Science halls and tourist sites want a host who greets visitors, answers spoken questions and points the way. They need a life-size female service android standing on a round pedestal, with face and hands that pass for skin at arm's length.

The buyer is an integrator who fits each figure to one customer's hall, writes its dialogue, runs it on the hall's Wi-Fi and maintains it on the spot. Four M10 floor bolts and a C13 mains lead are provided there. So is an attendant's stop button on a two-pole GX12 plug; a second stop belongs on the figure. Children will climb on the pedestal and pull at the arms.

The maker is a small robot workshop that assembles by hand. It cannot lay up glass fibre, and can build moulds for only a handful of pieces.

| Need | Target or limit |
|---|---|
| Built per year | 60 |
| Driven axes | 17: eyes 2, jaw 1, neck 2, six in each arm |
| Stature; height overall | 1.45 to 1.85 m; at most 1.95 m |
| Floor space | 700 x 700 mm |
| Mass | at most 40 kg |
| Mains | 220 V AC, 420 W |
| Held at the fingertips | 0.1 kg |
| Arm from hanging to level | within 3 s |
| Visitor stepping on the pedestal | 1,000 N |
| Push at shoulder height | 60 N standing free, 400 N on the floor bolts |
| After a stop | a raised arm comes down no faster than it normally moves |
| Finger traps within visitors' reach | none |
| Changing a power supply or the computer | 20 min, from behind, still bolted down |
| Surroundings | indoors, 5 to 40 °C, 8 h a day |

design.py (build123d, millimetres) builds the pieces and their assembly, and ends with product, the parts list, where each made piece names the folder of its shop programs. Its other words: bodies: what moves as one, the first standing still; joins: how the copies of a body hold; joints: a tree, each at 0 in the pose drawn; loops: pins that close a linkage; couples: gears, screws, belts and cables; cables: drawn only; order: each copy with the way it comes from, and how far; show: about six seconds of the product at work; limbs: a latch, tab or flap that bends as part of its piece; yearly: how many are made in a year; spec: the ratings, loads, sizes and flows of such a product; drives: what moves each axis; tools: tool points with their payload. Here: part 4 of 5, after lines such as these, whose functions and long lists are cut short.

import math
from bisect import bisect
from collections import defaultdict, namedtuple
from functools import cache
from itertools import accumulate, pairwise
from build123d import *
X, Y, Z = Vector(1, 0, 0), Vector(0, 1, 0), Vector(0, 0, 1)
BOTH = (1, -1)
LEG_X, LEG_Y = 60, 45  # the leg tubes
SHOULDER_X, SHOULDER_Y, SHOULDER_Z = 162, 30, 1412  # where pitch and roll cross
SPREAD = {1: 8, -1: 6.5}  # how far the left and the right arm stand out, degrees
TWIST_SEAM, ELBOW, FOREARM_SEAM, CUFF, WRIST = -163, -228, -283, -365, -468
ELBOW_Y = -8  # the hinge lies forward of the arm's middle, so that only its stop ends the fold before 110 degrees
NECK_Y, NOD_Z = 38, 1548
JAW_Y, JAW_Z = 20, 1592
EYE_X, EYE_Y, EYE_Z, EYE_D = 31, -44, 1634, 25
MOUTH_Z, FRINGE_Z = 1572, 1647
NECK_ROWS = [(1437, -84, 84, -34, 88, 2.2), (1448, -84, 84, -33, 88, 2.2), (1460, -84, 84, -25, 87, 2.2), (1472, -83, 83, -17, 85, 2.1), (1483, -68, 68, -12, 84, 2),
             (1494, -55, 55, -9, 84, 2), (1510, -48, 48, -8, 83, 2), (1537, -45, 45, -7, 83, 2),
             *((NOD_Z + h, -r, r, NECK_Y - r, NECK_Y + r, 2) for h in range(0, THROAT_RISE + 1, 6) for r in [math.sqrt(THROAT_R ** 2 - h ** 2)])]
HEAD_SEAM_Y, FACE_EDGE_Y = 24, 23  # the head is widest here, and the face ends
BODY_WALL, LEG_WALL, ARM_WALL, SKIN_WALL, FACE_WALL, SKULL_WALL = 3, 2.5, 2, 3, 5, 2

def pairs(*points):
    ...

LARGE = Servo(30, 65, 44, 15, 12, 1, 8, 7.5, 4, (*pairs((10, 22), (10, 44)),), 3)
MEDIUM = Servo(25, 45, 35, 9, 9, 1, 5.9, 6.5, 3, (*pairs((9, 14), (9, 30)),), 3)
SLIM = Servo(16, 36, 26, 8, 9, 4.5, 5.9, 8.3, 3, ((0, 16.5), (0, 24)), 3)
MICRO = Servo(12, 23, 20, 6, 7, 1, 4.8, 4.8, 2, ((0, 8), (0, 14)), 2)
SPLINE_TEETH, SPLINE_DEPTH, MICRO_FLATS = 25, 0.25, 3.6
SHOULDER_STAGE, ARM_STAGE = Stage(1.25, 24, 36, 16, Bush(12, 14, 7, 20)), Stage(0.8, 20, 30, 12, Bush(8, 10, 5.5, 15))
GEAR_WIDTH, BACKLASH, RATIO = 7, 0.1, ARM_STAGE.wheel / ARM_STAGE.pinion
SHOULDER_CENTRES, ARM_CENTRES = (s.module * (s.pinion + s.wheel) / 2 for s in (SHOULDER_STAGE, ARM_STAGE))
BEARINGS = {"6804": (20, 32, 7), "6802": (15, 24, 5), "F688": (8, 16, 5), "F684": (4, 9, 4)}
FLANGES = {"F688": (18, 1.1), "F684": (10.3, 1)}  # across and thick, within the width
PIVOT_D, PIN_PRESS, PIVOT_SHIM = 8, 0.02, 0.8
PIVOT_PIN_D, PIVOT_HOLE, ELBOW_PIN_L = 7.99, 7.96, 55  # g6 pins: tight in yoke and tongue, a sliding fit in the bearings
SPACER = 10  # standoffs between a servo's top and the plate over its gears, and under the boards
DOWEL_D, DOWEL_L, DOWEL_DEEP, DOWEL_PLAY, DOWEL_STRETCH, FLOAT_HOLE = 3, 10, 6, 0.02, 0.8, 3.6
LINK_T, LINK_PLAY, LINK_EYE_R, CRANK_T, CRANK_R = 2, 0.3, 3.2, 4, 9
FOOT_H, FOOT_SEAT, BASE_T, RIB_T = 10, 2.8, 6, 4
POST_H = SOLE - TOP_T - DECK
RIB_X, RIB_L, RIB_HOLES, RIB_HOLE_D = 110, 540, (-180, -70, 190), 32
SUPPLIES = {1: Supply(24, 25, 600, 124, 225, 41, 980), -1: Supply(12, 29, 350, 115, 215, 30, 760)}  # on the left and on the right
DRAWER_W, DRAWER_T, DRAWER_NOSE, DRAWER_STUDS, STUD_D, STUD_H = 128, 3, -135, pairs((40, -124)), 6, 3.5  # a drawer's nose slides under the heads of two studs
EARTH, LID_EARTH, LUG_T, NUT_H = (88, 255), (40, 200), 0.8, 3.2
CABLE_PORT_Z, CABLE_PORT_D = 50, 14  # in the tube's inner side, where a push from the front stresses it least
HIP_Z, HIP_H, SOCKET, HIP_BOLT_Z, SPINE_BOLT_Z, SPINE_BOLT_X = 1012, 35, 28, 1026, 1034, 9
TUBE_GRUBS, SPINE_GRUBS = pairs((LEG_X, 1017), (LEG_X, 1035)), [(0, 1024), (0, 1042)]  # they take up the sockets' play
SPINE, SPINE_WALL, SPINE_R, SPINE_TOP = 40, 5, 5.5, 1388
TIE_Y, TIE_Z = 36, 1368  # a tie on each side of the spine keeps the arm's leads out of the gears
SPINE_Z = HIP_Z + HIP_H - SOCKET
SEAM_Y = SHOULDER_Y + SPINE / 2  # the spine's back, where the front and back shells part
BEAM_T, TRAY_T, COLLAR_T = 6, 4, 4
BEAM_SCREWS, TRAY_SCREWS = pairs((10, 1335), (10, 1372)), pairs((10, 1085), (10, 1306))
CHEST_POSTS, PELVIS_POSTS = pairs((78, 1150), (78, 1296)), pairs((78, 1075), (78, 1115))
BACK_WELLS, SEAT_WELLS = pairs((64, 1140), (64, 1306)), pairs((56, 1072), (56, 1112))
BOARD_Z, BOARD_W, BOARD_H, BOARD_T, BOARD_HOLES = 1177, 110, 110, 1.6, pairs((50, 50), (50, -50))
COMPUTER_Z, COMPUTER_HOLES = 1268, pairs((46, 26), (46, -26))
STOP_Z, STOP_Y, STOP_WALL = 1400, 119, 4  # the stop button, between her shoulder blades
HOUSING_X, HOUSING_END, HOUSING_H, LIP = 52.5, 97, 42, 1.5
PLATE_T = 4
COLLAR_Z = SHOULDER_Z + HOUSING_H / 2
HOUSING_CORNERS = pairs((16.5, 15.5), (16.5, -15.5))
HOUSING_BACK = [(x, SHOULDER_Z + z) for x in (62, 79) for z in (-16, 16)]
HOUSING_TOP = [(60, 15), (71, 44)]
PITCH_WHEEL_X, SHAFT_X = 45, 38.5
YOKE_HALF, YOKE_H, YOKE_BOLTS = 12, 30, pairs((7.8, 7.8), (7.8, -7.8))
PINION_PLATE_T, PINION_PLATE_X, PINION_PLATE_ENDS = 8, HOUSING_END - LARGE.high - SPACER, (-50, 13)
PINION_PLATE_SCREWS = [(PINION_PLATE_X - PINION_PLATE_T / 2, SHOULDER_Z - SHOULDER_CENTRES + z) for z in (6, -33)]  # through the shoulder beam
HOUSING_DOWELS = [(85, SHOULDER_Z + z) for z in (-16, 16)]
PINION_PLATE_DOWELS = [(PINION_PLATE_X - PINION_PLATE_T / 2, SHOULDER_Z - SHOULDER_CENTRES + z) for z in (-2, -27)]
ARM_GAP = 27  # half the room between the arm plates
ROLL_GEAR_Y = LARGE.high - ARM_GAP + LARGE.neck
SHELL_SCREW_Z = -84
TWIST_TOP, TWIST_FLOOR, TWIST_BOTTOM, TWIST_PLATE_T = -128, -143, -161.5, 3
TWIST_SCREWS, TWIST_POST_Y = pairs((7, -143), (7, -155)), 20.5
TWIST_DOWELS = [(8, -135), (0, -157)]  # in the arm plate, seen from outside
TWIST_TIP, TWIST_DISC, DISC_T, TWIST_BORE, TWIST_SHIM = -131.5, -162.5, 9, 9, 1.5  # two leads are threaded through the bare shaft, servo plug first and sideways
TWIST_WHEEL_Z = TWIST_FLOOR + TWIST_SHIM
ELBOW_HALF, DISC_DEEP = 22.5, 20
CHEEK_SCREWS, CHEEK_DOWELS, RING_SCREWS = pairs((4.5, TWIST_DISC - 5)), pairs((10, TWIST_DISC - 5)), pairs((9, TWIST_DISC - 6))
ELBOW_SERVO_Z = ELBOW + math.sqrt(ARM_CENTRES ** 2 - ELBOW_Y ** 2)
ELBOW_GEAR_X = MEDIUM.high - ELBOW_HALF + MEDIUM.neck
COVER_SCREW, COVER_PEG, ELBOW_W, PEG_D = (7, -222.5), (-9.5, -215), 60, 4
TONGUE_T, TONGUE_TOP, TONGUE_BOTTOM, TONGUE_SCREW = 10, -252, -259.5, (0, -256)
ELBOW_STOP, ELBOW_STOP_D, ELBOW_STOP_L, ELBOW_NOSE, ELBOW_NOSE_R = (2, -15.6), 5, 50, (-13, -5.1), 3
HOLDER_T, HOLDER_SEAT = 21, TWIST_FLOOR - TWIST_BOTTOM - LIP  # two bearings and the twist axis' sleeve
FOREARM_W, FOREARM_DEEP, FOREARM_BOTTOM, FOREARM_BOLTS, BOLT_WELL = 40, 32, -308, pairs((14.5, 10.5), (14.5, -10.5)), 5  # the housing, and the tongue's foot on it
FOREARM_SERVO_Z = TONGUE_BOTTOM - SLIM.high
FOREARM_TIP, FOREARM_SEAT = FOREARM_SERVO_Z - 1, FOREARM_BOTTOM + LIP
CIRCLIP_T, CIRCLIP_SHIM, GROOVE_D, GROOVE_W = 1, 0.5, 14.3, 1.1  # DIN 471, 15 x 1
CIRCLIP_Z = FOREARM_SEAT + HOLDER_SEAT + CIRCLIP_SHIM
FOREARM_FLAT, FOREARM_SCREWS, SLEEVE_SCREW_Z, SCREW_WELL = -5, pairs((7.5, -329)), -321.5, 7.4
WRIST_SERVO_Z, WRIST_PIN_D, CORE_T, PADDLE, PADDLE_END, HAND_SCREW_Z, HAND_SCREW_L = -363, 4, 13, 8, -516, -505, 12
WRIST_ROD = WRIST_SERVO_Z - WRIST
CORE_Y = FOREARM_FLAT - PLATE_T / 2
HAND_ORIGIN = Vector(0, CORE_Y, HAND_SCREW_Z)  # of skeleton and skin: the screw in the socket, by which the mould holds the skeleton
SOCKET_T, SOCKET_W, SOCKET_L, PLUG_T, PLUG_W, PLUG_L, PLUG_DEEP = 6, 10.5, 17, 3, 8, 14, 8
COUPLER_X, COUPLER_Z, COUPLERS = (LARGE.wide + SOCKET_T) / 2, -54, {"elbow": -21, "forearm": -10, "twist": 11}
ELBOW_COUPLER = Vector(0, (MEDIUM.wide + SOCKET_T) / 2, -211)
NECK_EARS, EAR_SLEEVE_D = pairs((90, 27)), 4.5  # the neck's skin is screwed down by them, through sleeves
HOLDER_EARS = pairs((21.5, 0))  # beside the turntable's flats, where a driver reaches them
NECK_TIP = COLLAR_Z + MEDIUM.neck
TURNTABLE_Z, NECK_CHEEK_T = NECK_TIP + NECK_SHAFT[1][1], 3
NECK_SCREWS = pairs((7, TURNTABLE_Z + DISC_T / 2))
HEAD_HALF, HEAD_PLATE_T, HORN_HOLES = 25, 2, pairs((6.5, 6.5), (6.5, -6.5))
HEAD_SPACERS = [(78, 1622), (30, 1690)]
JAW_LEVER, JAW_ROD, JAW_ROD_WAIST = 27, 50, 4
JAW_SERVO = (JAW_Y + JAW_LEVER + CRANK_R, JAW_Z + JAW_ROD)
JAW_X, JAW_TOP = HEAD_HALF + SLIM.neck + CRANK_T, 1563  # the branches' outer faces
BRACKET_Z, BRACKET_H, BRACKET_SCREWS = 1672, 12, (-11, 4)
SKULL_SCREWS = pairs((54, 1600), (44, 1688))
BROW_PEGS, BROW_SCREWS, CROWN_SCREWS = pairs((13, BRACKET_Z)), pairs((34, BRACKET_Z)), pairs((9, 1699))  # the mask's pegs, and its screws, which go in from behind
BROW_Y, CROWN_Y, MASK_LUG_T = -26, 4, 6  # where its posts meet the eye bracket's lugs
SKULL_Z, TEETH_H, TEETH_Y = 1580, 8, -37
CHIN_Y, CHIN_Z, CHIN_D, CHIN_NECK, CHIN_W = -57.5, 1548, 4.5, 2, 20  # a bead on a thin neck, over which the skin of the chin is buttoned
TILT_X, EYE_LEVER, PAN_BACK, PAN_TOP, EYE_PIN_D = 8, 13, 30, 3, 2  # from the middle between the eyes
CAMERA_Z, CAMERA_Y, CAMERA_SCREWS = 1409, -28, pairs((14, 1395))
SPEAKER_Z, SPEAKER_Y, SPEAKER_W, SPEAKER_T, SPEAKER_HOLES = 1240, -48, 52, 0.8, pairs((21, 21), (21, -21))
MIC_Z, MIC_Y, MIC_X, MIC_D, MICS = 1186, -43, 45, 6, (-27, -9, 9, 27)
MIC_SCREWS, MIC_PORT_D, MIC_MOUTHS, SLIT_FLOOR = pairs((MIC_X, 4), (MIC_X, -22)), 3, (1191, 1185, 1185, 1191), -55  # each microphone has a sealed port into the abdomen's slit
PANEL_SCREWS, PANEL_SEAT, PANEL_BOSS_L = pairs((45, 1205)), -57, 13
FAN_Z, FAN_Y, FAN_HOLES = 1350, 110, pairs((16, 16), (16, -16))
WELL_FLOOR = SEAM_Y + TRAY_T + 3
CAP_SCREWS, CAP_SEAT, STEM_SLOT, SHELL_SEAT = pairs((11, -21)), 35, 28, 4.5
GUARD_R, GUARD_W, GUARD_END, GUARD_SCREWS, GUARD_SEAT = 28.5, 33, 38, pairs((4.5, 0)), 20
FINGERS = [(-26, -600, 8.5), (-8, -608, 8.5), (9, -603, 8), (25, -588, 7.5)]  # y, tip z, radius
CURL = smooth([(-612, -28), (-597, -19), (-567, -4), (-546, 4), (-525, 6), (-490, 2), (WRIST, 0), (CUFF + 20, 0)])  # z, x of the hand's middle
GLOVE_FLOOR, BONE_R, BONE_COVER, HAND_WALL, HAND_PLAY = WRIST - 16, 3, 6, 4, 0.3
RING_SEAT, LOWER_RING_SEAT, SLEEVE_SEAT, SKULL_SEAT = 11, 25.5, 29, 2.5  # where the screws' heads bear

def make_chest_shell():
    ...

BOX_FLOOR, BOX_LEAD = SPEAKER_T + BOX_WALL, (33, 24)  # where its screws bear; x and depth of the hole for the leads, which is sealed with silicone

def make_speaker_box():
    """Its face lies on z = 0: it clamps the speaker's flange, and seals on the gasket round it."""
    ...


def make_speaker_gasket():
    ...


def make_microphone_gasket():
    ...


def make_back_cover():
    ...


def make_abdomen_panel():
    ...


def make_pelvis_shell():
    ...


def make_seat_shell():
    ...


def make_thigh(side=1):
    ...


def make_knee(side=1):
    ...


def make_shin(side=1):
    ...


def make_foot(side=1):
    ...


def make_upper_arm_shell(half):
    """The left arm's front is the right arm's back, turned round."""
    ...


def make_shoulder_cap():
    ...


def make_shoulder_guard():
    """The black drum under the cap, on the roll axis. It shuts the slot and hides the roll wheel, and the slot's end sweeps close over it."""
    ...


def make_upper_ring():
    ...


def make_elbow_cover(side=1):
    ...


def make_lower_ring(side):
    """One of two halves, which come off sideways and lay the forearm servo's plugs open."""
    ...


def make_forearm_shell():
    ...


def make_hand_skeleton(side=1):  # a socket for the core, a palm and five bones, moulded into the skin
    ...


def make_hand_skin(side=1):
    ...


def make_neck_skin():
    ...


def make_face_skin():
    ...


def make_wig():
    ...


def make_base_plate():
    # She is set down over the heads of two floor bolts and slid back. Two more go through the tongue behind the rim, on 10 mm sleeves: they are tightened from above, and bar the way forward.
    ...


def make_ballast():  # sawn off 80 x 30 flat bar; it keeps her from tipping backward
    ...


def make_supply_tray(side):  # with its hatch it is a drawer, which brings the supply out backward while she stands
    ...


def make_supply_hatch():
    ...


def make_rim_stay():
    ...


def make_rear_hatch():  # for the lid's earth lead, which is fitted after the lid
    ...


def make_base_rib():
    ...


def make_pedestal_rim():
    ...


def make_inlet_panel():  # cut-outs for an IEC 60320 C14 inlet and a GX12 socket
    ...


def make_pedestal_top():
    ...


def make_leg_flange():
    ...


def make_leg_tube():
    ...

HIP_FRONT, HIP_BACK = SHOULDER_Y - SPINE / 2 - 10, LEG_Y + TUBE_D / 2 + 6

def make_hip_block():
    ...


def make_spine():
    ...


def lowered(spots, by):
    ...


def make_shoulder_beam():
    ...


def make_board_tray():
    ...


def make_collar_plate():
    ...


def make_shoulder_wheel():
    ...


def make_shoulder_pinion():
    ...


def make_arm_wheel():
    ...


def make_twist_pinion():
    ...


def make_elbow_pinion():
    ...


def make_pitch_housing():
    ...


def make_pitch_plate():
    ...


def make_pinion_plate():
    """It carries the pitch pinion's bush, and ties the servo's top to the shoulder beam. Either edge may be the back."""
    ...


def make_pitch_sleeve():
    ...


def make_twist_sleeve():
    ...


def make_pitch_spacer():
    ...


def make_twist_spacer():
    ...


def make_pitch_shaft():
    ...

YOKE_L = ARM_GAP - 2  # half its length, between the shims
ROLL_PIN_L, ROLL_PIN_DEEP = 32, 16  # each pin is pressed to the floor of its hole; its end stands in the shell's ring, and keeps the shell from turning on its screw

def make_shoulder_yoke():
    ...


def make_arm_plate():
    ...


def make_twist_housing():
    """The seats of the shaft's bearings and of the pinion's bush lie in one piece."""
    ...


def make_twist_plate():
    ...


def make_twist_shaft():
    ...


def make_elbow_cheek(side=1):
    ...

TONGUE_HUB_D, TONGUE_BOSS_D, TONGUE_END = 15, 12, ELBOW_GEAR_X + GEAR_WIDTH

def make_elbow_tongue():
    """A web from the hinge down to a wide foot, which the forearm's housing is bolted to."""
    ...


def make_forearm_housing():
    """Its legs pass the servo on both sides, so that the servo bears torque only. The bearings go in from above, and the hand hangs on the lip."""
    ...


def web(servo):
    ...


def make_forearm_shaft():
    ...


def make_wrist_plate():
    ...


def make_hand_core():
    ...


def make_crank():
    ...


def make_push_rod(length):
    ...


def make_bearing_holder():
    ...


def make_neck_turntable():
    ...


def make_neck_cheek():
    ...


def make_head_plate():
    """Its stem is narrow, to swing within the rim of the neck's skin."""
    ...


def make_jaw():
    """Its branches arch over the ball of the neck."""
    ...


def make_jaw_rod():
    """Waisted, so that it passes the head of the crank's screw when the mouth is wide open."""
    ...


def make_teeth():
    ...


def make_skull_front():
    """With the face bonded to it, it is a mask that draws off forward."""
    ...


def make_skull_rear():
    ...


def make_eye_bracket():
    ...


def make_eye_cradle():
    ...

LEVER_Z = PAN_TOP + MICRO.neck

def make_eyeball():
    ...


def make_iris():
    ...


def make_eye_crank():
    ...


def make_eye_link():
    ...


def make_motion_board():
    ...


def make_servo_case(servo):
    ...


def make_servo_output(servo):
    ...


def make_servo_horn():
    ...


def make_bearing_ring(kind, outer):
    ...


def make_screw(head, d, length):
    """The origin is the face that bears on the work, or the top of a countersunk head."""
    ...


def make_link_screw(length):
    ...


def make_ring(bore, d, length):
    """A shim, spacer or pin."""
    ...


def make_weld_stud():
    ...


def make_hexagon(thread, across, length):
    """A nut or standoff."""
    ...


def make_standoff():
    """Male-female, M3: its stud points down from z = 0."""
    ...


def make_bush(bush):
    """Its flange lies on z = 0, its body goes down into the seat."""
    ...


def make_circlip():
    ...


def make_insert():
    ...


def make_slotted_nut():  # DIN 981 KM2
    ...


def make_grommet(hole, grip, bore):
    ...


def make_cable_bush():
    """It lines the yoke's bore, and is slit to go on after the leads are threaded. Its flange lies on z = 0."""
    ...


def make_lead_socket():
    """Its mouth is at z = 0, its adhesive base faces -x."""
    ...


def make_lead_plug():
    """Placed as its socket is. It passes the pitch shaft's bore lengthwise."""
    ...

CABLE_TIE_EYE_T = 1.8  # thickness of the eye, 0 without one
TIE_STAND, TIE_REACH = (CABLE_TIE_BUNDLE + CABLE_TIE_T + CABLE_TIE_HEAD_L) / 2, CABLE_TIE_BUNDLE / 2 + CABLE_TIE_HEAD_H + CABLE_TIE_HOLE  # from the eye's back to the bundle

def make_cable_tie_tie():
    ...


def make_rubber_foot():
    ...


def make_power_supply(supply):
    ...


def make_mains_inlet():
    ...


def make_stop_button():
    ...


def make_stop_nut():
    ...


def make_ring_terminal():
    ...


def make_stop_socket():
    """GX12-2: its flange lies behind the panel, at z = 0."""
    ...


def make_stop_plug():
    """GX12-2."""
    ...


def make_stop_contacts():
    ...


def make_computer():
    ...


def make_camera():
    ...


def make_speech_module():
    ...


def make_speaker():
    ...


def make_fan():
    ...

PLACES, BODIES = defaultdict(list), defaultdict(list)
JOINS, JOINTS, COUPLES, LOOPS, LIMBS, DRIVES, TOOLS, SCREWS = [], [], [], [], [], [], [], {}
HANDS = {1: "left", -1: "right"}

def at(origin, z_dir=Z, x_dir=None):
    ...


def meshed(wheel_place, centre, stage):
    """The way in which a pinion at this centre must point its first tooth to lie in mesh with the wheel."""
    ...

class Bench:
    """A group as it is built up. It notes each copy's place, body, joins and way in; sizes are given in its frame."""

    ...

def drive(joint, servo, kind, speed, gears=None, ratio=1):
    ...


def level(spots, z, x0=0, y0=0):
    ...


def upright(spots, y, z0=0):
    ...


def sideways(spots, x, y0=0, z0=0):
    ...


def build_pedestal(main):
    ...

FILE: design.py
def build_frame(main):
    main.put("Hip block", Pos(0, 0, HIP_Z))
    main.screws("cap", 6, 45, upright(pairs((LEG_X, HIP_BOLT_Z)), HIP_BACK), Y)
    main.put("Spine", Pos(0, SHOULDER_Y, SPINE_Z))
    main.screws("cap", 6, 65, upright(pairs((SPINE_BOLT_X, SPINE_BOLT_Z)), HIP_BACK), Y)
    main.screws("grub", 5, 6, upright(TUBE_GRUBS, HIP_BACK), Y)
    main.screws("grub", 5, 16, upright(SPINE_GRUBS, HIP_BACK), Y)
    for s in BOTH:
        main.put("Cable tie", at((s * (SPINE / 2 + TIE_STAND), TIE_Y - TIE_REACH, TIE_Z), -Y, X * s), X * s)
        main.screws("button", 4, 6, [(s * (SPINE / 2 + CABLE_TIE_EYE_T), TIE_Y, TIE_Z)], X * s)
    main.put("Shoulder beam", at((0, SEAM_Y + BEAM_T, SHOULDER_Z), -Y, X), Y)
    main.screws("cap", 5, 12, upright(BEAM_SCREWS, SEAM_Y + BEAM_T), Y)
    deck = SEAM_Y + TRAY_T
    main.put("Board tray", at((0, deck, BOARD_Z), -Y, X), Y)
    main.screws("button", 5, 10, upright(TRAY_SCREWS, deck), Y)
    for piece, z, holes in (("Motion board", BOARD_Z, BOARD_HOLES), ("Computer", COMPUTER_Z, COMPUTER_HOLES)):
        main.each("Standoff M3x10", upright(holes, deck, z), Y)
        main.put(piece, at((0, deck + SPACER, z), Y, -X), Y)
        main.screws("button", 3, 6, upright(holes, deck + SPACER + BOARD_T, z), Y)


def build_pitch_drive(main, side):
    """The shoulder's first axis, in the chest."""
    hand, out = HANDS[side], X * side
    joint, shoulder = f"{hand} shoulder pitch", f"{hand} shoulder"
    bench = main.aside(joint + " drive")
    on_axis = lambda x, drop=0: Vector(side * x, SHOULDER_Y, SHOULDER_Z - drop)
    wide = BEARINGS["6804"][2]
    housing = bench.put("Pitch housing", at(on_axis(HOUSING_X), out, Z * -side))
    bench.dowels([(side * x, SEAM_Y, z) for x, z in HOUSING_DOWELS], Y, housing)
    rings = [bench.bearing("6804", on_axis(HOUSING_X + LIP), out, out, "frame", shoulder, press=housing)]
    bench.put("Pitch sleeve", at(on_axis(HOUSING_X + LIP + wide), out), out)
    bench.put("Pitch spacer", at(on_axis(HOUSING_X + LIP + wide), out), out, body=shoulder)
    rings += [bench.bearing("6804", on_axis(HOUSING_END - wide), out, out, "frame", shoulder, press=housing)]
    bench.put("Pitch plate", at(on_axis(HOUSING_END), out, Y * -side), out)
    bench.screws("sunk", 3, 10, [on_axis(HOUSING_END + PLATE_T, z) + Y * y for z, y in HOUSING_CORNERS], out)
    top, wheel_place = on_axis(HOUSING_END - LARGE.high, SHOULDER_CENTRES), at(on_axis(PITCH_WHEEL_X), out, Y)
    tooth = meshed(wheel_place, top, SHOULDER_STAGE)
    motor = bench.aside(joint + " motor")
    servo, holes = motor.servo(LARGE, top, -out, -Z, -Z, joint + " pinion", tooth)
    small = motor.pinion("Shoulder pinion", LARGE, top, -out, tooth, joint + " pinion")
    motor.each("Standoff M3x10", holes(0), -out)
    outboard, mouth = bench.aside(joint + " pinion plate"), on_axis(PINION_PLATE_X, SHOULDER_CENTRES)
    plate = outboard.put("Pinion plate", at(mouth, -out, Y * -side))
    outboard.bush(SHOULDER_STAGE, mouth, out, plate)
    outboard.dowels([(side * x, SEAM_Y, z) for x, z in PINION_PLATE_DOWELS], Y, plate)
    motor.take(outboard, -out)
    motor.screws("button", 3, 12, holes(SPACER + PINION_PLATE_T), -out)  # the plate has centred itself on the pinion
    bench.take(motor, -Z)
    bench.put("Pitch shaft", at(on_axis(SHAFT_X), out, Y), out, body=shoulder, press=rings)
    bench.put("Shim 20x28x2", at(on_axis(PITCH_WHEEL_X + GEAR_WIDTH), out), -out, 40, shoulder)
    gear = bench.put("Shoulder wheel", wheel_place, -out, 40, shoulder)
    bench.put("Shaft nut M15", at(on_axis(PITCH_WHEEL_X), -out), -out, 40, shoulder)  # tightened to 20 N m
    rear = holes(-LARGE.high - PLATE_T)
    bench.screws("button", 3, 10, rear[:1], out)  # slack, until housing and pinion plate stand on their dowels
    main.take(bench, -Y)
    main.screws("cap", 4, 12, [(side * x, SEAM_Y + BEAM_T, z) for x, z in HOUSING_BACK + PINION_PLATE_SCREWS], Y)
    main.screws("button", 3, 10, rear[1:], out)
    main.hinge(joint, "frame", shoulder, on_axis(SHOULDER_X), -X, [-20, 120])
    main.hinge(joint + " pinion", "frame", joint + " pinion", top, -X)
    drive(joint, servo, LARGE, 40, [small, gear], -RATIO)


def build_forearm(fork, side):
    """From the elbow's tongue to the fingertips. Gives the group and its wheel."""
    hand = HANDS[side]
    twist, wrist, forearm, palm = f"{hand} forearm twist", f"{hand} wrist", f"{hand} forearm", f"{hand} hand"
    bench = fork.aside(forearm + " group", f"{hand} lower elbow")
    tongue = bench.put("Elbow tongue", at((0, ELBOW_Y, ELBOW), X, Y))
    gear = bench.put("Arm wheel", ELBOW_WHEEL, X, press=tongue)
    bench.each("Elbow pin", [(-ELBOW_PIN_L / 2, ELBOW_Y, ELBOW)], X, press=tongue)
    bench.each("Elbow stop pin", [(-ELBOW_STOP_L / 2, ELBOW_Y + ELBOW_STOP[0], ELBOW + ELBOW_STOP[1])], X, press=tongue)
    bench.each("Shim 8x12x0.8", [(TONGUE_END, ELBOW_Y, ELBOW)], X)
    spindle = bench.aside(twist + " drive")
    rings = spindle.bearing_pair(spindle.put("Forearm housing", Pos(0, 0, FOREARM_BOTTOM)), Z * FOREARM_SEAT, Z, forearm)
    spindle.put("Forearm shaft", at((0, 0, FOREARM_TIP), -Z, -X), -Z, body=forearm, press=rings)
    spindle.put("Shim 15x21x0.5", Pos(0, 0, CIRCLIP_Z - CIRCLIP_SHIM), body=forearm)
    spindle.put("Circlip", Pos(0, 0, CIRCLIP_Z), body=forearm)
    servo, holes = spindle.servo(SLIM, (0, 0, FOREARM_SERVO_Z), -Z, Y, Z, forearm)
    bench.take(spindle, -Z)
    bench.screws("cap", 4, 50, level(FOREARM_BOLTS, FOREARM_BOTTOM + BOLT_WELL), -Z)
    bench.screws("button", 3, 12, holes(FOREARM_SERVO_Z - TONGUE_TOP), Z)  # last, once the servo has centred itself in the shaft
    for s in BOTH:
        bench.put("Lower elbow ring " + "AB"[s > 0], Location(), X * s)
        bench.screws("button", 3, 12, sideways([TONGUE_SCREW], s * LOWER_RING_SEAT), X * s)
    bench.hinge(twist, bench.body, forearm, (0, 0, FOREARM_SERVO_Z), Z * side, [-80, 80])
    drive(twist, servo, SLIM, 90)

    bench.body = forearm
    bench.put("Wrist plate", at((0, FOREARM_FLAT, WRIST), -Y, X), -Y)
    bench.screws("button", 3, 10, upright(FOREARM_SCREWS, FOREARM_FLAT - PLATE_T), -Y)
    top, face = Vector(0, FOREARM_FLAT, WRIST_SERVO_Z), CORE_Y - CORE_T / 2
    servo, holes = bench.servo(SLIM, top, -Y, Z, Y, wrist + " crank", -Z)
    bench.screws("button", 3, 10, holes(PLATE_T), -Y)
    bench.crank("Crank", SLIM, top, -Y, -Z, wrist + " crank")
    core = bench.put("Hand core", at((0, face + CORE_T, WRIST), -Y, X), -Z, body=palm)
    bench.put("Wrist pin", at((0, CORE_Y + 6, WRIST), -Y), -Y, body=palm, press=core)
    bench.put("Wrist rod", at((CRANK_R, face - LINK_PLAY / 2, WRIST), -Y, X), -Y, body=wrist + " rod")
    bench.each("Link screw", [(CRANK_R, face, WRIST_SERVO_Z)], -Y, body=wrist + " crank")
    bench.each("Link screw", [(CRANK_R, face, WRIST)], -Y, body=palm)
    bench.put("Forearm shell", Location(), -Z, 260)
    for s in BOTH:
        bench.screws("button", 3, 20, [(s * SLEEVE_SEAT, 0, SLEEVE_SCREW_Z)], X * s)
    glove = bench.aside(palm + " group", palm)
    bones = glove.put(f"{hand.title()} hand skeleton", Pos(HAND_ORIGIN))
    skin = glove.put(f"{hand.title()} hand skin", Pos(HAND_ORIGIN), -Z, 260, overmould=bones)
    bench.take(glove, -Z)
    bench.screws("grub", 4, HAND_SCREW_L, [(side * ((PADDLE + HAND_PLAY) / 2 - HAND_SCREW_L), CORE_Y, HAND_SCREW_Z)], X * -side, palm)
    bench.hinge(wrist, forearm, palm, (0, CORE_Y, WRIST), Y * side, [-30, 30], after={f"{hand} shoulder roll": 15})  # clear of the hip
    bench.hinge(wrist + " crank", forearm, wrist + " crank", top, Y * side)
    bench.hinge(wrist + " rod", wrist + " crank", wrist + " rod", (CRANK_R, face - 1, WRIST_SERVO_Z), Y * side)
    bench.loop([wrist + " rod", palm], (CRANK_R, face - 1, WRIST), Y)
    bench.limb(wrist + " skin", skin, [[-60, -70, WRIST - HAND_ORIGIN.Z], [60, 70, CUFF + 20 - HAND_ORIGIN.Z]], (0, CORE_Y, WRIST), Y * -side, [-30, 30])
    bench.loop([wrist + " skin", forearm], (0, CORE_Y, CUFF), Y, Z)
    drive(wrist, servo, SLIM, 90)
    y, tip, _ = FINGERS[1]
    TOOLS.append({"on": bones, "at": bench.point((side * CURL(tip)[0], y, tip)), "payload_kg": 0.1})  # a leaflet or a card at the fingertips
    return bench, gear


ELBOW_WHEEL = at((ELBOW_GEAR_X, ELBOW_Y, ELBOW), X, Y)


def build_elbow(arm, side):
    """The fork under the twist bearings, with the forearm in it. Gives the group and its shaft."""
    hand = HANDS[side]
    joint, lower = f"{hand} elbow", f"{hand} lower elbow"
    bench = arm.aside(joint + " group", joint + " fork")
    on_axis = lambda x: Vector(x, ELBOW_Y, ELBOW)
    shaft = bench.put("Twist shaft", at((0, 0, TWIST_TIP), -Z, -X))
    for s in BOTH:
        bench.dowels(sideways(CHEEK_DOWELS, s * ELBOW_HALF), X * s, shaft)

    def cheek(s):
        group = bench.aside(f"{joint} cheek {HANDS[s]}")
        plate = group.put(f"{HANDS[s].title()} elbow cheek", at((s * ELBOW_HALF, 0, ELBOW), X * s, Y * s))
        group.bearing("F688", on_axis(s * (ELBOW_HALF - FLANGES["F688"][1])), X * s, X * -s, bench.body, lower, press=plate)
        if s > 0:
            group.bush(ARM_STAGE, (ELBOW_HALF, 0, ELBOW_SERVO_Z), -X, plate)
        bench.take(group, X * s)
        bench.screws("button", 3, 10, sideways(CHEEK_SCREWS, s * (ELBOW_HALF + PLATE_T)), X * s)

    cheek(-1)
    top = Vector(MEDIUM.high - ELBOW_HALF, 0, ELBOW_SERVO_Z)
    tooth = meshed(ELBOW_WHEEL, top, ARM_STAGE)
    servo, holes = bench.servo(MEDIUM, top, X, Z, X, joint + " pinion", tooth)
    rear = holes(-MEDIUM.high - PLATE_T)
    bench.screws("button", 3, 10, rear[:1], -X)  # slack, until the pinion is in its bush
    small = bench.pinion("Elbow pinion", MEDIUM, top, X, tooth, joint + " pinion")
    forearm, gear = build_forearm(bench, side)
    bench.take(forearm, X)
    bench.each("Standoff M3x10", holes(0), X)
    cheek(1)
    bench.screws("button", 3, 8, holes(SPACER + PLATE_T), X)
    bench.screws("button", 3, 10, rear[1:], -X)
    coupler = at(ELBOW_COUPLER, X, Y)
    bench.put("Lead plug", coupler, X, 20, snap=bench.put("Lead socket", coupler, Y, glue=servo[0]))
    for s in BOTH:
        bench.put(f"{HANDS[s].title()} elbow cover", Location(), X * s)
        bench.screws("sunk", 3, 8, sideways([COVER_SCREW], s * ELBOW_W / 2), X * s)
    bench.put("Upper elbow ring", Location(), Z)
    bench.screws("button", 3, 16, upright(RING_SCREWS, DISC_DEEP + RING_SEAT), Y)
    bench.hinge(joint, bench.body, lower, on_axis(0), -X, [0, 55])
    bench.hinge(joint + " pinion", bench.body, joint + " pinion", top, -X)
    drive(joint, servo, MEDIUM, 70, [small, gear], -RATIO)
    return bench, shaft


def arm_frame(side):
    return Pos(side * SHOULDER_X, SHOULDER_Y, SHOULDER_Z) * Rot(0, -side * SPREAD[side], 0)


def build_arm(main, side):
    hand = HANDS[side]
    roll, twist, shoulder, fork = f"{hand} shoulder roll", f"{hand} arm twist", f"{hand} shoulder", f"{hand} elbow fork"
    arm = Bench(f"{hand} arm", f"{hand} upper arm", arm_frame(side))
    housing = arm.put("Twist housing", Pos(0, 0, TWIST_BOTTOM))
    for s in BOTH:
        arm.dowels([(-s * x, s * ARM_GAP, z) for x, z in TWIST_DOWELS], Y * s, housing)
    arm.bush(ARM_STAGE, (ARM_CENTRES, 0, TWIST_FLOOR), Z, housing)
    rings = arm.bearing_pair(housing, Z * (TWIST_BOTTOM + LIP), Z, fork)
    elbow, shaft = build_elbow(arm, side)
    arm.take(elbow, -Z)
    JOINS.extend([ring, shaft, "press"] for ring in rings)
    wheel_place, top = Pos(0, 0, TWIST_WHEEL_Z), Vector(ARM_CENTRES, 0, TWIST_TOP + TWIST_PLATE_T)
    arm.put("Shim 15x21x1.5", Pos(0, 0, TWIST_FLOOR), body=fork)
    gear = arm.put("Arm wheel", wheel_place, body=fork)
    arm.put("Shaft nut M12", Pos(0, 0, TWIST_WHEEL_Z + GEAR_WIDTH), body=fork)  # tightened to 6 N m
    motor, tooth = arm.aside(twist + " drive"), meshed(wheel_place, top, ARM_STAGE)
    small = arm.pinion("Twist pinion", MEDIUM, top, -Z, tooth, twist + " pinion", Z)
    motor.put("Twist plate", Pos(0, 0, TWIST_TOP))
    servo, holes = motor.servo(MEDIUM, top, -Z, -X, Z, twist + " pinion", tooth)
    motor.screws("button", 3, 8, holes(TWIST_PLATE_T), -Z)
    arm.take(motor, Z)
    arm.screws("button", 3, 8, [(0, s * TWIST_POST_Y, top.Z) for s in BOTH], Z)  # last, once the servo has centred itself in the pinion
    arm.hinge(twist, arm.body, fork, (0, 0, TWIST_FLOOR), Z * side, [-60, 60])
    arm.hinge(twist + " pinion", arm.body, twist + " pinion", top, Z * side)
    drive(twist, servo, MEDIUM, 60, [small, gear], -RATIO)

    def plate(s):
        group = arm.aside(f"{hand} arm {'back' if s > 0 else 'front'} plate")
        name = group.put("Arm plate", at((0, s * ARM_GAP, 0), Y * s, X * -s))
        group.bearing("F688", (0, s * (ARM_GAP - FLANGES["F688"][1]), 0), Y * s, Y * -s, arm.body, shoulder, press=name)
        if s > 0:
            group.bush(SHOULDER_STAGE, (0, ARM_GAP, -SHOULDER_CENTRES), -Y, name)
        arm.take(group, Y * s)
        arm.screws("button", 3, 10, upright(TWIST_SCREWS, s * (ARM_GAP + PLATE_T)), Y * s)

    plate(-1)
    upright_yoke = Rot(0, side * SPREAD[side], 0)
    wheel_place, top = upright_yoke * at((0, ROLL_GEAR_Y, 0), Y, X), Vector(0, LARGE.high - ARM_GAP, -SHOULDER_CENTRES)
    tooth = meshed(wheel_place, top, SHOULDER_STAGE)
    servo, holes = arm.servo(LARGE, top, Y, -Z, Y, roll + " pinion", tooth)
    rear = holes(-LARGE.high - PLATE_T)
    arm.screws("button", 3, 10, rear[:1], -Y)  # slack, until the pinion is in its bush
    small = arm.pinion("Shoulder pinion", LARGE, top, Y, tooth, roll + " pinion")
    cross = arm.aside(shoulder + " yoke group", shoulder)
    yoke = cross.put("Shoulder yoke", upright_yoke)
    gear = cross.put("Shoulder wheel", wheel_place, Y, press=yoke)
    for s in BOTH:
        cross.each("Roll pin", [(0, s * (YOKE_L - ROLL_PIN_DEEP), 0)], Y * s, press=yoke)
        cross.each("Shim 8x12x0.8", [(0, s * YOKE_L, 0)], Y * s)
    arm.take(cross, Y)
    arm.each("Standoff M3x10", holes(0), Y)
    plate(1)
    arm.screws("button", 3, 8, holes(SPACER + PLATE_T), Y)
    arm.screws("button", 3, 10, rear[1:], -Y)
    couplers = [at((side * COUPLER_X, y, COUPLER_Z), Z, X * side) for y in COUPLERS.values()]
    sockets = [arm.put("Lead socket", place, X * side, glue=servo[0]) for place in couplers]  # on their adhesive bases
    arm.hinge(roll, shoulder, arm.body, (0, 0, 0), Y * -side, [0, 80])  # from the rest pose; further in, the arm lies against the chest
    arm.hinge(roll + " pinion", arm.body, roll + " pinion", top, Y * -side)
    drive(roll, servo, LARGE, 40, [small, gear], RATIO)

    main.take(arm, X * side)
    main.screws("cap", 4, 30, sideways(YOKE_BOLTS, side * (SHOULDER_X + YOKE_HALF), SHOULDER_Y, SHOULDER_Z), X * side, shoulder)
    main.put("Cable bush", at((side * (SHOULDER_X + YOKE_HALF), SHOULDER_Y, SHOULDER_Z), X * side, Z), X * side, 60, shoulder, press=yoke)
    arm.steps, turn = main.steps, Rot(0, 0, 90 - 90 * side)
    for place, mate in zip(couplers, sockets):
        arm.put("Lead plug", place, [Z * (PLUG_DEEP + 2), X * side * 40], snap=mate)
    main.put("Shoulder guard", Pos(side * SHOULDER_X, SHOULDER_Y, SHOULDER_Z) * turn, Z, 60, shoulder)
    main.screws("button", 3, 10, level(GUARD_SCREWS, SHOULDER_Z + GUARD_SEAT, side * SHOULDER_X, SHOULDER_Y), Z, shoulder)
    for s in BOTH:
        arm.put("Upper arm shell " + "AB"[s * side > 0], turn, Y * s)
        arm.screws("button", 3, 8, [(0, s * (ARM_GAP + PLATE_T + SHELL_SEAT), SHELL_SCREW_Z)], Y * s)
    arm.put("Shoulder cap", turn, Z + X * side)
    arm.screws("pan", 2.9, 9.5, sideways(CAP_SCREWS, side * CAP_SEAT), X * side)


def build_neck(main):
    bench, top = main.aside("neck group"), Vector(0, NECK_Y, COLLAR_Z)
    bench.put("Collar plate", Pos(0, 0, COLLAR_Z))
    servo, holes = bench.servo(MEDIUM, top, Z, -Y, -Z, "neck", X)
    bench.screws("sunk", 3, 8, holes(COLLAR_T), Z)
    spindle = bench.aside("neck bearing group")
    rings = spindle.bearing_pair(spindle.put("Bearing holder", Pos(top + Z * COLLAR_T)), top + Z * (COLLAR_T + HOLDER_T - HOLDER_SEAT), Z, "neck")
    spindle.put("Neck turntable", Pos(0, NECK_Y, NECK_TIP), body="neck", press=rings)
    bench.take(spindle, Z)
    bench.screws("flange", MEDIUM.screw, 8, [(0, NECK_Y, NECK_TIP + web(MEDIUM))], Z, "neck")
    bench.screws("button", 3, 25, level(HOLDER_EARS, COLLAR_Z + COLLAR_T + HOLDER_T, 0, NECK_Y), Z)  # last, once the holder has centred itself on the servo
    bench.hinge("neck turn", "frame", "neck", top, Z, [-60, 60])
    drive("neck turn", servo, MEDIUM, 60)
    bench.body, half = "neck", MEDIUM.high / 2
    for s in BOTH:
        bench.put("Neck cheek", at((s * half, NECK_Y, NOD_Z), X * s, Y * s), X * s)
        bench.screws("button", 3, 8, sideways(NECK_SCREWS, s * (half + NECK_CHEEK_T), NECK_Y), X * s)
        if s > 0:
            servo, holes = bench.servo(MEDIUM, (half, NECK_Y, NOD_Z), X, -Z, -X, "head")
        bench.screws("button", 3, 8, holes(s * (half + NECK_CHEEK_T) - half), X * s)
    bench.put("Servo horn", at((half + MEDIUM.neck, NECK_Y, NOD_Z), X, -Y), X, body="head")
    bench.each("Spacer 4x6.5", [(-half, NECK_Y, NOD_Z)], -X, glue=servo[0])  # bonded, so that it stays while the head is lowered past it
    bench.hinge("neck nod", "neck", "head", (0, NECK_Y, NOD_Z), X, [-15, 25])
    drive("neck nod", servo, MEDIUM, 45)
    main.take(bench, Z)
    main.screws("button", 3, 8, level(pairs(*HOUSING_TOP), COLLAR_Z + COLLAR_T), Z)
    main.put("Neck skin", Location(), Z, 160)
    main.each("Spacer 3x3", level(NECK_EARS, NECK_ROWS[0][0]), Z, 30)
    main.screws("flange", 3, 6, level(NECK_EARS, NECK_ROWS[0][0] + SKIN_WALL), Z)

def build_front(main):
    chest = main.aside("chest group")
    chest.put("Chest shell", Location())
    for piece, z, y, spots in (("Camera", CAMERA_Z, CAMERA_Y + BOARD_T, CAMERA_SCREWS), ("Speech module", MIC_Z, MIC_Y + BOARD_T, lowered(MIC_SCREWS, -MIC_Z))):
        chest.put(piece, at((0, y, z), -Y, X), Y)
        chest.screws("pan", 2.9, 9.5, upright(spots, y), Y)
    chest.put("Speaker gasket", at((0, SPEAKER_Y, SPEAKER_Z), -Y, X), Y)
    chest.put("Speaker", at((0, SPEAKER_Y + SPEAKER_T, SPEAKER_Z), -Y, X), Y)
    chest.put("Speaker box", at((0, SPEAKER_Y, SPEAKER_Z), Y, -X), Y)
    chest.screws("pan", 2.9, 9.5, upright(SPEAKER_HOLES, SPEAKER_Y + BOX_FLOOR, SPEAKER_Z), Y)
    main.put("Pelvis shell", Location(), -Y, 200)
    main.take(chest, -Y)
    main.screws("pan", 3.9, 13, upright(PELVIS_POSTS + CHEST_POSTS, SEAM_Y + TRAY_T), Y)
    main.put("Microphone gasket", at((0, MIC_Y, MIC_Z), -Y, X), -Y)
    main.put("Abdomen panel", Location(), -Y)
    main.screws("pan", 2.9, 16, upright(PANEL_SCREWS, PANEL_SEAT - 3.5), -Y)


def build_back(main):
    """It goes on last: until then every plug of the boards lies open."""
    back, stop = main.aside("back group"), at((0, STOP_Y, STOP_Z), Y, X)
    back.put("Back cover", Location())
    back.put("Fan", at((0, FAN_Y, FAN_Z), -Y, X), -Y)
    back.screws("pan", 2.9, 16, upright(FAN_HOLES, FAN_Y - 10, FAN_Z), -Y)
    back.put("Stop button", stop, Y)
    back.put("Stop button nut", at((0, STOP_Y - STOP_WALL, STOP_Z), -Y), -Y, 30)
    back.put("Stop button contacts", stop, -Y, 40)
    main.put("Seat shell", Location(), Y, 200)
    main.take(back, Y)
    main.screws("button", 4, 8, upright(SEAT_WELLS + BACK_WELLS, WELL_FLOOR), Y)


EYES = Pos(0, EYE_Y, EYE_Z)


def build_eyes():
    """One servo tilts the cradle; a second one on the cradle pans both eyes through a link."""
    unit, cradle = Bench("eye unit", "head", EYES), Bench("eye cradle group", "eye cradle", EYES)
    cradle.put("Eye cradle", Location())
    top, lever = Vector(0, PAN_BACK, PAN_TOP), LEVER_Z + CRANK_T
    servo, holes = cradle.servo(MICRO, top, Z, Y, Z, "eye crank")
    cradle.screws("cap", 2, 8, holes(-MICRO.high - 3), -Z)
    cradle.crank("Eye crank", MICRO, top, Z, X, "eye crank")
    cradle.put("Eye link", Pos(0, EYE_LEVER, lever + LINK_PLAY / 2), body="eye link")
    cradle.each("Link tapping screw", [(0, PAN_BACK + EYE_LEVER, lever)], Z, body="eye crank")
    drive("eye pan", servo, MICRO, 300)
    unit.put("Eye bracket", Location())
    servo, holes = unit.servo(MICRO, (TILT_X, 0, 0), X, Z, -Y, "eye cradle")
    unit.screws("cap", 2, 8, holes(-MICRO.high - 4), -X)
    unit.take(cradle, [X * 5, Z * -80])
    unit.screws("set", 2, 5, [(TILT_X + MICRO.neck + CRANK_T / 2, -MICRO_FLATS / 2 - 5, 0)], -Y, "eye cradle")
    drive("eye tilt", servo, MICRO, 300)
    unit.hinge("eye tilt", "head", "eye cradle", (0, 0, 0), X, [-20, 20])
    for s in BOTH:
        eye = HANDS[s] + " eye"
        ball = unit.put("Eyeball", Pos(s * EYE_X, 0, 0), -Y, body=eye)
        unit.put("Iris", Pos(s * EYE_X, 0, 0), -Y, body=eye, glue=ball)
        unit.each("Eye pin", [(s * EYE_X, 0, -10)], Z, body=eye, glue=ball)  # resin would split under a press fit
        unit.each("Link tapping screw", [(s * EYE_X, EYE_LEVER, lever)], Z, body=eye)
        unit.hinge("eye pan" if s > 0 else eye, "eye cradle", eye, (s * EYE_X, 0, 0), Z, [-30, 30] if s > 0 else None)
    unit.hinge("eye crank", "eye cradle", "eye crank", top, Z)
    unit.hinge("eye link", "left eye", "eye link", (EYE_X, EYE_LEVER, lever + 1), Z)
    unit.loop(["eye link", "right eye"], (-EYE_X, EYE_LEVER, lever + 1), Z)
    unit.loop(["eye link", "eye crank"], (0, PAN_BACK + EYE_LEVER, lever + 1), Z)
    return unit


def build_head(main):
    head, outer, flange = main.aside("head group", "head"), HEAD_HALF + HEAD_PLATE_T, FLANGES["F684"][1]
    bracket = [(y, BRACKET_Z) for y in BRACKET_SCREWS]
    head.put("Head plate", at((HEAD_HALF, NECK_Y, NOD_Z), X, Y))
    top = Vector(HEAD_HALF, *JAW_SERVO)
    servo, holes = head.servo(SLIM, top, X, Z, -X, "jaw crank", Z)
    head.screws("button", 3, 8, holes(HEAD_PLATE_T), X)
    head.crank("Crank", SLIM, top, X, Z, "jaw crank")
    head.each("Standoff M4x50", sideways([*HEAD_SPACERS, (JAW_Y, JAW_Z)], HEAD_HALF), -X)
    head.take(build_eyes(), -Y)
    plate = head.put("Head plate", at((-outer, NECK_Y, NOD_Z), X, Y), -X)
    head.bearing("F684", (-outer - flange, NECK_Y, NOD_Z), X, -X, "head", "neck", press=plate)
    for s in BOTH:
        head.screws("button", 4, 8, sideways(HEAD_SPACERS, s * outer), X * s)
        head.screws("pan", 2.9, 9.5, sideways(bracket, s * outer), X * s)
    jaw = head.put("Jaw", Location(), -Y - Z, body="jaw")
    head.put("Teeth", Pos(0, TEETH_Y, JAW_TOP), -Y, body="jaw", glue=jaw)
    for s in BOTH:
        head.each("Spacer 4x3.5", [(s * outer, JAW_Y, JAW_Z)], X * s)
        head.bearing("F684", (s * (JAW_X + flange), JAW_Y, JAW_Z), X * -s, X * s, "jaw", "head", press=jaw)  # the jaw is shut in between the flanges
        head.screws("cap", 4, 16, [(s * (JAW_X + flange), JAW_Y, JAW_Z)], X * s)
    pin = Vector(JAW_X, JAW_Y + JAW_LEVER, JAW_Z)
    head.put("Insert M2", at(pin, X), X, body="jaw", press=jaw)  # knurled, and set with heat
    head.put("Jaw rod", at(pin + X * LINK_PLAY / 2, X, Y), X, body="jaw rod")
    head.each("Link screw", [pin], X, body="jaw")
    head.each("Link screw", [pin + Z * JAW_ROD], X, body="jaw crank")
    main.take(head, Z)
    head.steps = main.steps
    head.screws("button", 3, 6, sideways(HORN_HOLES, outer, NECK_Y, NOD_Z), X)
    head.screws("flange", 3, 8, [(HEAD_HALF, NECK_Y, NOD_Z)], X)
    head.screws("cap", 4, 16, [(-outer - flange, NECK_Y, NOD_Z)], -X, "neck")
    mask = head.aside("mask")
    front = mask.put("Skull front", Location())
    mask.put("Teeth", at((0, TEETH_Y, SKULL_Z), -Z, -X), -Y, glue=front)
    skin = mask.put("Face skin", Location(), -Y, 200, glue=front)  # primer and RTV silicone adhesive, over brow, temples, nose and upper lip
    head.take(mask, -Y)
    head.screws("pan", 2.9, 16, upright(BROW_SCREWS, BROW_Y + MASK_LUG_T) + upright(CROWN_SCREWS, CROWN_Y + MASK_LUG_T), Y)
    rear = head.put("Skull rear", Location(), Y)
    head.screws("pan", 2.9, 9.5, upright(SKULL_SCREWS, HEAD_SEAM_Y + SKULL_SEAT), Y)
    head.put("Wig", Location(), Z, 260, glue=rear)  # held by double-sided wig tape, and peels off again
    head.hinge("jaw", "head", "jaw", (0, JAW_Y, JAW_Z), X, [0, 15])
    head.hinge("jaw crank", "head", "jaw crank", top, X)
    head.hinge("jaw rod", "jaw", "jaw rod", pin + X, X)
    head.loop(["jaw rod", "jaw crank"], pin + X + Z * JAW_ROD, X)
    head.limb("chin skin", skin, [[-70, -90, 1500], [70, -25, MOUTH_Z]], (0, JAW_Y, JAW_Z), X, [0, 15])
    head.loop(["chin skin", "jaw"], (0, CHIN_Y, CHIN_Z), X, Y)
    drive("jaw", servo, SLIM, 150, ratio=JAW_LEVER / CRANK_R)  # more as the mouth opens; the servo is limited to its rated torque, 19 N at the shut lips


MAIN = Bench("android")
build_pedestal(MAIN)
build_frame(MAIN)
for arm_side in BOTH:
    build_pitch_drive(MAIN, arm_side)
build_neck(MAIN)
build_front(MAIN)
for arm_side in BOTH:
    build_arm(MAIN, arm_side)
build_head(MAIN)
build_back(MAIN)

# ================================================================ The product
if __name__ == "__main__":
    assembly = Compound(children=[
        *[place * make_base_plate() for place in PLACES["Base plate"]],  # Base plate
        *[place * make_base_rib() for place in PLACES["Base rib"]],  # Base rib
        *[place * make_ballast() for place in PLACES["Ballast"]],  # Ballast
        *[place * make_pedestal_rim() for place in PLACES["Pedestal rim"]],  # Pedestal rim
        *[place * make_inlet_panel() for place in PLACES["Inlet panel"]],  # Inlet panel
        *[place * make_rubber_foot() for place in PLACES["Rubber foot"]],  # Rubber foot
        *[place * make_grommet(RIB_HOLE_D, RIB_T, 26) for place in PLACES["Rib grommet"]],  # Rib grommet
        *[place * make_mains_inlet() for place in PLACES["Mains inlet"]],  # Mains inlet
        *[place * make_stop_socket() for place in PLACES["Remote stop socket"]],  # Remote stop socket
        *[place * make_hexagon(12, 14, 2) for place in PLACES["Remote stop nut"]],  # Remote stop nut
        *[place * make_stop_plug() for place in PLACES["Remote stop plug"]],  # Remote stop plug
        *[place * make_stop_button() for place in PLACES["Stop button"]],  # Stop button
        *[place * make_stop_nut() for place in PLACES["Stop button nut"]],  # Stop button nut
        *[place * make_stop_contacts() for place in PLACES["Stop button contacts"]],  # Stop button contacts
        *[place * make_screw("button", 4, 16) for place in PLACES["Earth stud"]],  # Earth stud
        *[place * make_ring(4.3, 8, LUG_T) for place in PLACES["Earth lock washer"]],  # Earth lock washer
        *[place * make_ring_terminal() for place in PLACES["Earth lug"]],  # Earth lug
        *[place * make_hexagon(4, 7, NUT_H) for place in PLACES["Earth nut"]],  # Earth nut
        *[place * make_leg_flange() for place in PLACES["Leg flange"]],  # Leg flange
        *[place * make_leg_tube() for place in PLACES["Leg tube"]],  # Leg tube
        *[place * make_grommet(CABLE_PORT_D, 5.5, 10) for place in PLACES["Leg grommet"]],  # Leg grommet
        *[place * make_pedestal_top() for place in PLACES["Pedestal top"]],  # Pedestal top
        *[place * make_weld_stud() for place in PLACES["Weld stud"]],  # Weld stud
        *[place * make_hexagon(4, 7, POST_H) for place in PLACES["Standoff M4x60"]],  # Standoff M4x60
        *[place * make_supply_hatch() for place in PLACES["Supply hatch"]],  # Supply hatch
        *[place * make_supply_tray(1) for place in PLACES["Left supply tray"]],  # Left supply tray
        *[place * make_supply_tray(-1) for place in PLACES["Right supply tray"]],  # Right supply tray
        *[place * make_rim_stay() for place in PLACES["Rim stay"]],  # Rim stay
        *[place * make_power_supply(SUPPLIES[1]) for place in PLACES["Power supply 24 V"]],  # Power supply 24 V
        *[place * make_power_supply(SUPPLIES[-1]) for place in PLACES["Power supply 12 V"]],  # Power supply 12 V
        *[place * make_rear_hatch() for place in PLACES["Rear hatch"]],  # Rear hatch
        *[place * make_foot(1) for place in PLACES["Left foot shell"]],  # Left foot shell
        *[place * make_shin(1) for place in PLACES["Left shin shell"]],  # Left shin shell
        *[place * make_knee(1) for place in PLACES["Left knee shell"]],  # Left knee shell
        *[place * make_thigh(1) for place in PLACES["Left thigh shell"]],  # Left thigh shell
        *[place * make_foot(-1) for place in PLACES["Right foot shell"]],  # Right foot shell
        *[place * make_shin(-1) for place in PLACES["Right shin shell"]],  # Right shin shell
        *[place * make_knee(-1) for place in PLACES["Right knee shell"]],  # Right knee shell
        *[place * make_thigh(-1) for place in PLACES["Right thigh shell"]],  # Right thigh shell
        *[place * make_hip_block() for place in PLACES["Hip block"]],  # Hip block
        *[place * make_spine() for place in PLACES["Spine"]],  # Spine
        *[place * make_cable_tie_tie() for place in PLACES["Cable tie"]],  # Cable tie
        *[place * make_shoulder_beam() for place in PLACES["Shoulder beam"]],  # Shoulder beam
        *[place * make_board_tray() for place in PLACES["Board tray"]],  # Board tray
        *[place * make_standoff() for place in PLACES["Standoff M3x10"]],  # Standoff M3x10
        *[place * make_motion_board() for place in PLACES["Motion board"]],  # Motion board
        *[place * make_computer() for place in PLACES["Computer"]],  # Computer
        *[place * make_pitch_housing() for place in PLACES["Pitch housing"]],  # Pitch housing
        *[place * make_bearing_ring("6804", True) for place in PLACES["Bearing 6804 outer ring"]],  # Bearing 6804 outer ring
        *[place * make_bearing_ring("6804", False) for place in PLACES["Bearing 6804 inner ring"]],  # Bearing 6804 inner ring
        *[place * make_pitch_sleeve() for place in PLACES["Pitch sleeve"]],  # Pitch sleeve
        *[place * make_pitch_spacer() for place in PLACES["Pitch spacer"]],  # Pitch spacer
        *[place * make_pitch_plate() for place in PLACES["Pitch plate"]],  # Pitch plate
        *[place * make_servo_case(LARGE) for place in PLACES["Shoulder servo case"]],  # Shoulder servo case
        *[place * make_servo_output(LARGE) for place in PLACES["Shoulder servo output"]],  # Shoulder servo output
        *[place * make_pitch_shaft() for place in PLACES["Pitch shaft"]],  # Pitch shaft
        *[place * make_ring(20.1, 28, 2) for place in PLACES["Shim 20x28x2"]],  # Shim 20x28x2
        *[place * make_shoulder_wheel() for place in PLACES["Shoulder wheel"]],  # Shoulder wheel
        *[place * make_slotted_nut() for place in PLACES["Shaft nut M15"]],  # Shaft nut M15
        *[place * make_shoulder_pinion() for place in PLACES["Shoulder pinion"]],  # Shoulder pinion
        *[place * make_pinion_plate() for place in PLACES["Pinion plate"]],  # Pinion plate
        *[place * make_bush(SHOULDER_STAGE.bush) for place in PLACES["Bush 12x14"]],  # Bush 12x14
        *[place * make_bush(ARM_STAGE.bush) for place in PLACES["Bush 8x10"]],  # Bush 8x10
        *[place * make_collar_plate() for place in PLACES["Collar plate"]],  # Collar plate
        *[place * make_servo_case(MEDIUM) for place in PLACES["Medium servo case"]],  # Medium servo case
        *[place * make_servo_output(MEDIUM) for place in PLACES["Medium servo output"]],  # Medium servo output
        *[place * make_bearing_holder() for place in PLACES["Bearing holder"]],  # Bearing holder
        *[place * make_bearing_ring("6802", True) for place in PLACES["Bearing 6802 outer ring"]],  # Bearing 6802 outer ring
        *[place * make_bearing_ring("6802", False) for place in PLACES["Bearing 6802 inner ring"]],  # Bearing 6802 inner ring
        *[place * make_twist_sleeve() for place in PLACES["Twist sleeve"]],  # Twist sleeve
        *[place * make_twist_spacer() for place in PLACES["Twist spacer"]],  # Twist spacer
        *[place * make_neck_turntable() for place in PLACES["Neck turntable"]],  # Neck turntable
        *[place * make_neck_cheek() for place in PLACES["Neck cheek"]],  # Neck cheek
        *[place * make_servo_horn() for place in PLACES["Servo horn"]],  # Servo horn
        *[place * make_neck_skin() for place in PLACES["Neck skin"]],  # Neck skin
        *[place * make_ring(3.2, EAR_SLEEVE_D, SKIN_WALL) for place in PLACES["Spacer 3x3"]],  # Spacer 3x3
        *[place * make_chest_shell() for place in PLACES["Chest shell"]],  # Chest shell
        *[place * make_camera() for place in PLACES["Camera"]],  # Camera
        *[place * make_speech_module() for place in PLACES["Speech module"]],  # Speech module
        *[place * make_speaker() for place in PLACES["Speaker"]],  # Speaker
        *[place * make_speaker_gasket() for place in PLACES["Speaker gasket"]],  # Speaker gasket
        *[place * make_speaker_box() for place in PLACES["Speaker box"]],  # Speaker box
        *[place * make_microphone_gasket() for place in PLACES["Microphone gasket"]],  # Microphone gasket
        *[place * make_pelvis_shell() for place in PLACES["Pelvis shell"]],  # Pelvis shell
        *[place * make_abdomen_panel() for place in PLACES["Abdomen panel"]],  # Abdomen panel
        *[place * make_back_cover() for place in PLACES["Back cover"]],  # Back cover
        *[place * make_fan() for place in PLACES["Fan"]],  # Fan
        *[place * make_seat_shell() for place in PLACES["Seat shell"]],  # Seat shell
        *[place * make_twist_housing() for place in PLACES["Twist housing"]],  # Twist housing
        *[place * make_twist_shaft() for place in PLACES["Twist shaft"]],  # Twist shaft
        *[place * make_elbow_cheek(-1) for place in PLACES["Right elbow cheek"]],  # Right elbow cheek
        *[place * make_bearing_ring("F688", True) for place in PLACES["Bearing F688 outer ring"]],  # Bearing F688 outer ring
        *[place * make_bearing_ring("F688", False) for place in PLACES["Bearing F688 inner ring"]],  # Bearing F688 inner ring
        *[place * make_elbow_pinion() for place in PLACES["Elbow pinion"]],  # Elbow pinion
        *[place * make_elbow_tongue() for place in PLACES["Elbow tongue"]],  # Elbow tongue
        *[place * make_arm_wheel() for place in PLACES["Arm wheel"]],  # Arm wheel
        *[place * make_lower_ring(-1) for place in PLACES["Lower elbow ring A"]],  # Lower elbow ring A
        *[place * make_lower_ring(1) for place in PLACES["Lower elbow ring B"]],  # Lower elbow ring B
        *[place * make_servo_case(SLIM) for place in PLACES["Slim servo case"]],  # Slim servo case
        *[place * make_servo_output(SLIM) for place in PLACES["Slim servo output"]],  # Slim servo output
        *[place * make_forearm_housing() for place in PLACES["Forearm housing"]],  # Forearm housing
        *[place * make_forearm_shaft() for place in PLACES["Forearm shaft"]],  # Forearm shaft
        *[place * make_ring(15.1, 21, CIRCLIP_SHIM) for place in PLACES["Shim 15x21x0.5"]],  # Shim 15x21x0.5
        *[place * make_circlip() for place in PLACES["Circlip"]],  # Circlip
        *[place * make_wrist_plate() for place in PLACES["Wrist plate"]],  # Wrist plate
        *[place * make_crank() for place in PLACES["Crank"]],  # Crank
        *[place * make_hand_core() for place in PLACES["Hand core"]],  # Hand core
        *[place * make_ring(0, WRIST_PIN_D, 12) for place in PLACES["Wrist pin"]],  # Wrist pin
        *[place * make_push_rod(WRIST_ROD) for place in PLACES["Wrist rod"]],  # Wrist rod
        *[place * make_link_screw(3) for place in PLACES["Link screw"]],  # Link screw
        *[place * make_forearm_shell() for place in PLACES["Forearm shell"]],  # Forearm shell
        *[place * make_hand_skeleton(1) for place in PLACES["Left hand skeleton"]],  # Left hand skeleton
        *[place * make_hand_skin(1) for place in PLACES["Left hand skin"]],  # Left hand skin
        *[place * make_ring(8.1, 12, PIVOT_SHIM) for place in PLACES["Shim 8x12x0.8"]],  # Shim 8x12x0.8
        *[place * make_elbow_cheek(1) for place in PLACES["Left elbow cheek"]],  # Left elbow cheek
        *[place * make_ring(0, PIVOT_PIN_D, ELBOW_PIN_L) for place in PLACES["Elbow pin"]],  # Elbow pin
        *[place * make_ring(0, ELBOW_STOP_D, ELBOW_STOP_L) for place in PLACES["Elbow stop pin"]],  # Elbow stop pin
        *[place * make_elbow_cover(1) for place in PLACES["Left elbow cover"]],  # Left elbow cover
        *[place * make_elbow_cover(-1) for place in PLACES["Right elbow cover"]],  # Right elbow cover
        *[place * make_upper_ring() for place in PLACES["Upper elbow ring"]],  # Upper elbow ring
        *[place * make_ring(15.1, 21, TWIST_SHIM) for place in PLACES["Shim 15x21x1.5"]],  # Shim 15x21x1.5
        *[place * make_hexagon(12, 15, 2.5) for place in PLACES["Shaft nut M12"]],  # Shaft nut M12
        *[place * make_twist_plate() for place in PLACES["Twist plate"]],  # Twist plate
        *[place * make_twist_pinion() for place in PLACES["Twist pinion"]],  # Twist pinion
        *[place * make_arm_plate() for place in PLACES["Arm plate"]],  # Arm plate
        *[place * make_shoulder_yoke() for place in PLACES["Shoulder yoke"]],  # Shoulder yoke
        *[place * make_ring(0, PIVOT_PIN_D, ROLL_PIN_L) for place in PLACES["Roll pin"]],  # Roll pin
        *[place * make_cable_bush() for place in PLACES["Cable bush"]],  # Cable bush
        *[place * make_ring(0, DOWEL_D, DOWEL_L) for place in PLACES["Dowel"]],  # Dowel
        *[place * make_lead_socket() for place in PLACES["Lead socket"]],  # Lead socket
        *[place * make_lead_plug() for place in PLACES["Lead plug"]],  # Lead plug
        *[place * make_shoulder_guard() for place in PLACES["Shoulder guard"]],  # Shoulder guard
        *[place * make_upper_arm_shell(1) for place in PLACES["Upper arm shell B"]],  # Upper arm shell B
        *[place * make_upper_arm_shell(-1) for place in PLACES["Upper arm shell A"]],  # Upper arm shell A
        *[place * make_shoulder_cap() for place in PLACES["Shoulder cap"]],  # Shoulder cap
        *[place * make_hand_skeleton(-1) for place in PLACES["Right hand skeleton"]],  # Right hand skeleton
        *[place * make_hand_skin(-1) for place in PLACES["Right hand skin"]],  # Right hand skin
        *[place * make_head_plate() for place in PLACES["Head plate"]],  # Head plate
        *[place * make_hexagon(4, 7, 2 * HEAD_HALF) for place in PLACES["Standoff M4x50"]],  # Standoff M4x50
        *[place * make_eye_cradle() for place in PLACES["Eye cradle"]],  # Eye cradle
        *[place * make_servo_case(MICRO) for place in PLACES["Eye servo case"]],  # Eye servo case
        *[place * make_servo_output(MICRO) for place in PLACES["Eye servo output"]],  # Eye servo output
        *[place * make_eye_crank() for place in PLACES["Eye crank"]],  # Eye crank
        *[place * make_eye_link() for place in PLACES["Eye link"]],  # Eye link
        *[place * make_link_screw(4) for place in PLACES["Link tapping screw"]],  # Link tapping screw
        *[place * make_eye_bracket() for place in PLACES["Eye bracket"]],  # Eye bracket
        *[place * make_eyeball() for place in PLACES["Eyeball"]],  # Eyeball
        *[place * make_iris() for place in PLACES["Iris"]],  # Iris
        *[place * make_ring(0, EYE_PIN_D, 20) for place in PLACES["Eye pin"]],  # Eye pin
        *[place * make_bearing_ring("F684", True) for place in PLACES["Bearing F684 outer ring"]],  # Bearing F684 outer ring
        *[place * make_bearing_ring("F684", False) for place in PLACES["Bearing F684 inner ring"]],  # Bearing F684 inner ring
        *[place * make_jaw() for place in PLACES["Jaw"]],  # Jaw
        *[place * make_teeth() for place in PLACES["Teeth"]],  # Teeth
        *[place * make_ring(4.1, STUD_D, STUD_H) for place in PLACES["Spacer 4x3.5"]],  # Spacer 4x3.5
        *[place * make_insert() for place in PLACES["Insert M2"]],  # Insert M2
        *[place * make_jaw_rod() for place in PLACES["Jaw rod"]],  # Jaw rod
        *[place * make_ring(4.1, 6, 6.5) for place in PLACES["Spacer 4x6.5"]],  # Spacer 4x6.5
        *[place * make_skull_front() for place in PLACES["Skull front"]],  # Skull front
        *[place * make_skull_rear() for place in PLACES["Skull rear"]],  # Skull rear
        *[place * make_face_skin() for place in PLACES["Face skin"]],  # Face skin
        *[place * make_wig() for place in PLACES["Wig"]],  # Wig
        *[place * make_screw("button", 3, 6) for place in PLACES["Button screw M3x6"]],  # Button screw M3x6
        *[place * make_screw("button", 3, 8) for place in PLACES["Button screw M3x8"]],  # Button screw M3x8
        *[place * make_screw("button", 3, 10) for place in PLACES["Button screw M3x10"]],  # Button screw M3x10
        *[place * make_screw("button", 3, 12) for place in PLACES["Button screw M3x12"]],  # Button screw M3x12
        *[place * make_screw("button", 3, 16) for place in PLACES["Button screw M3x16"]],  # Button screw M3x16
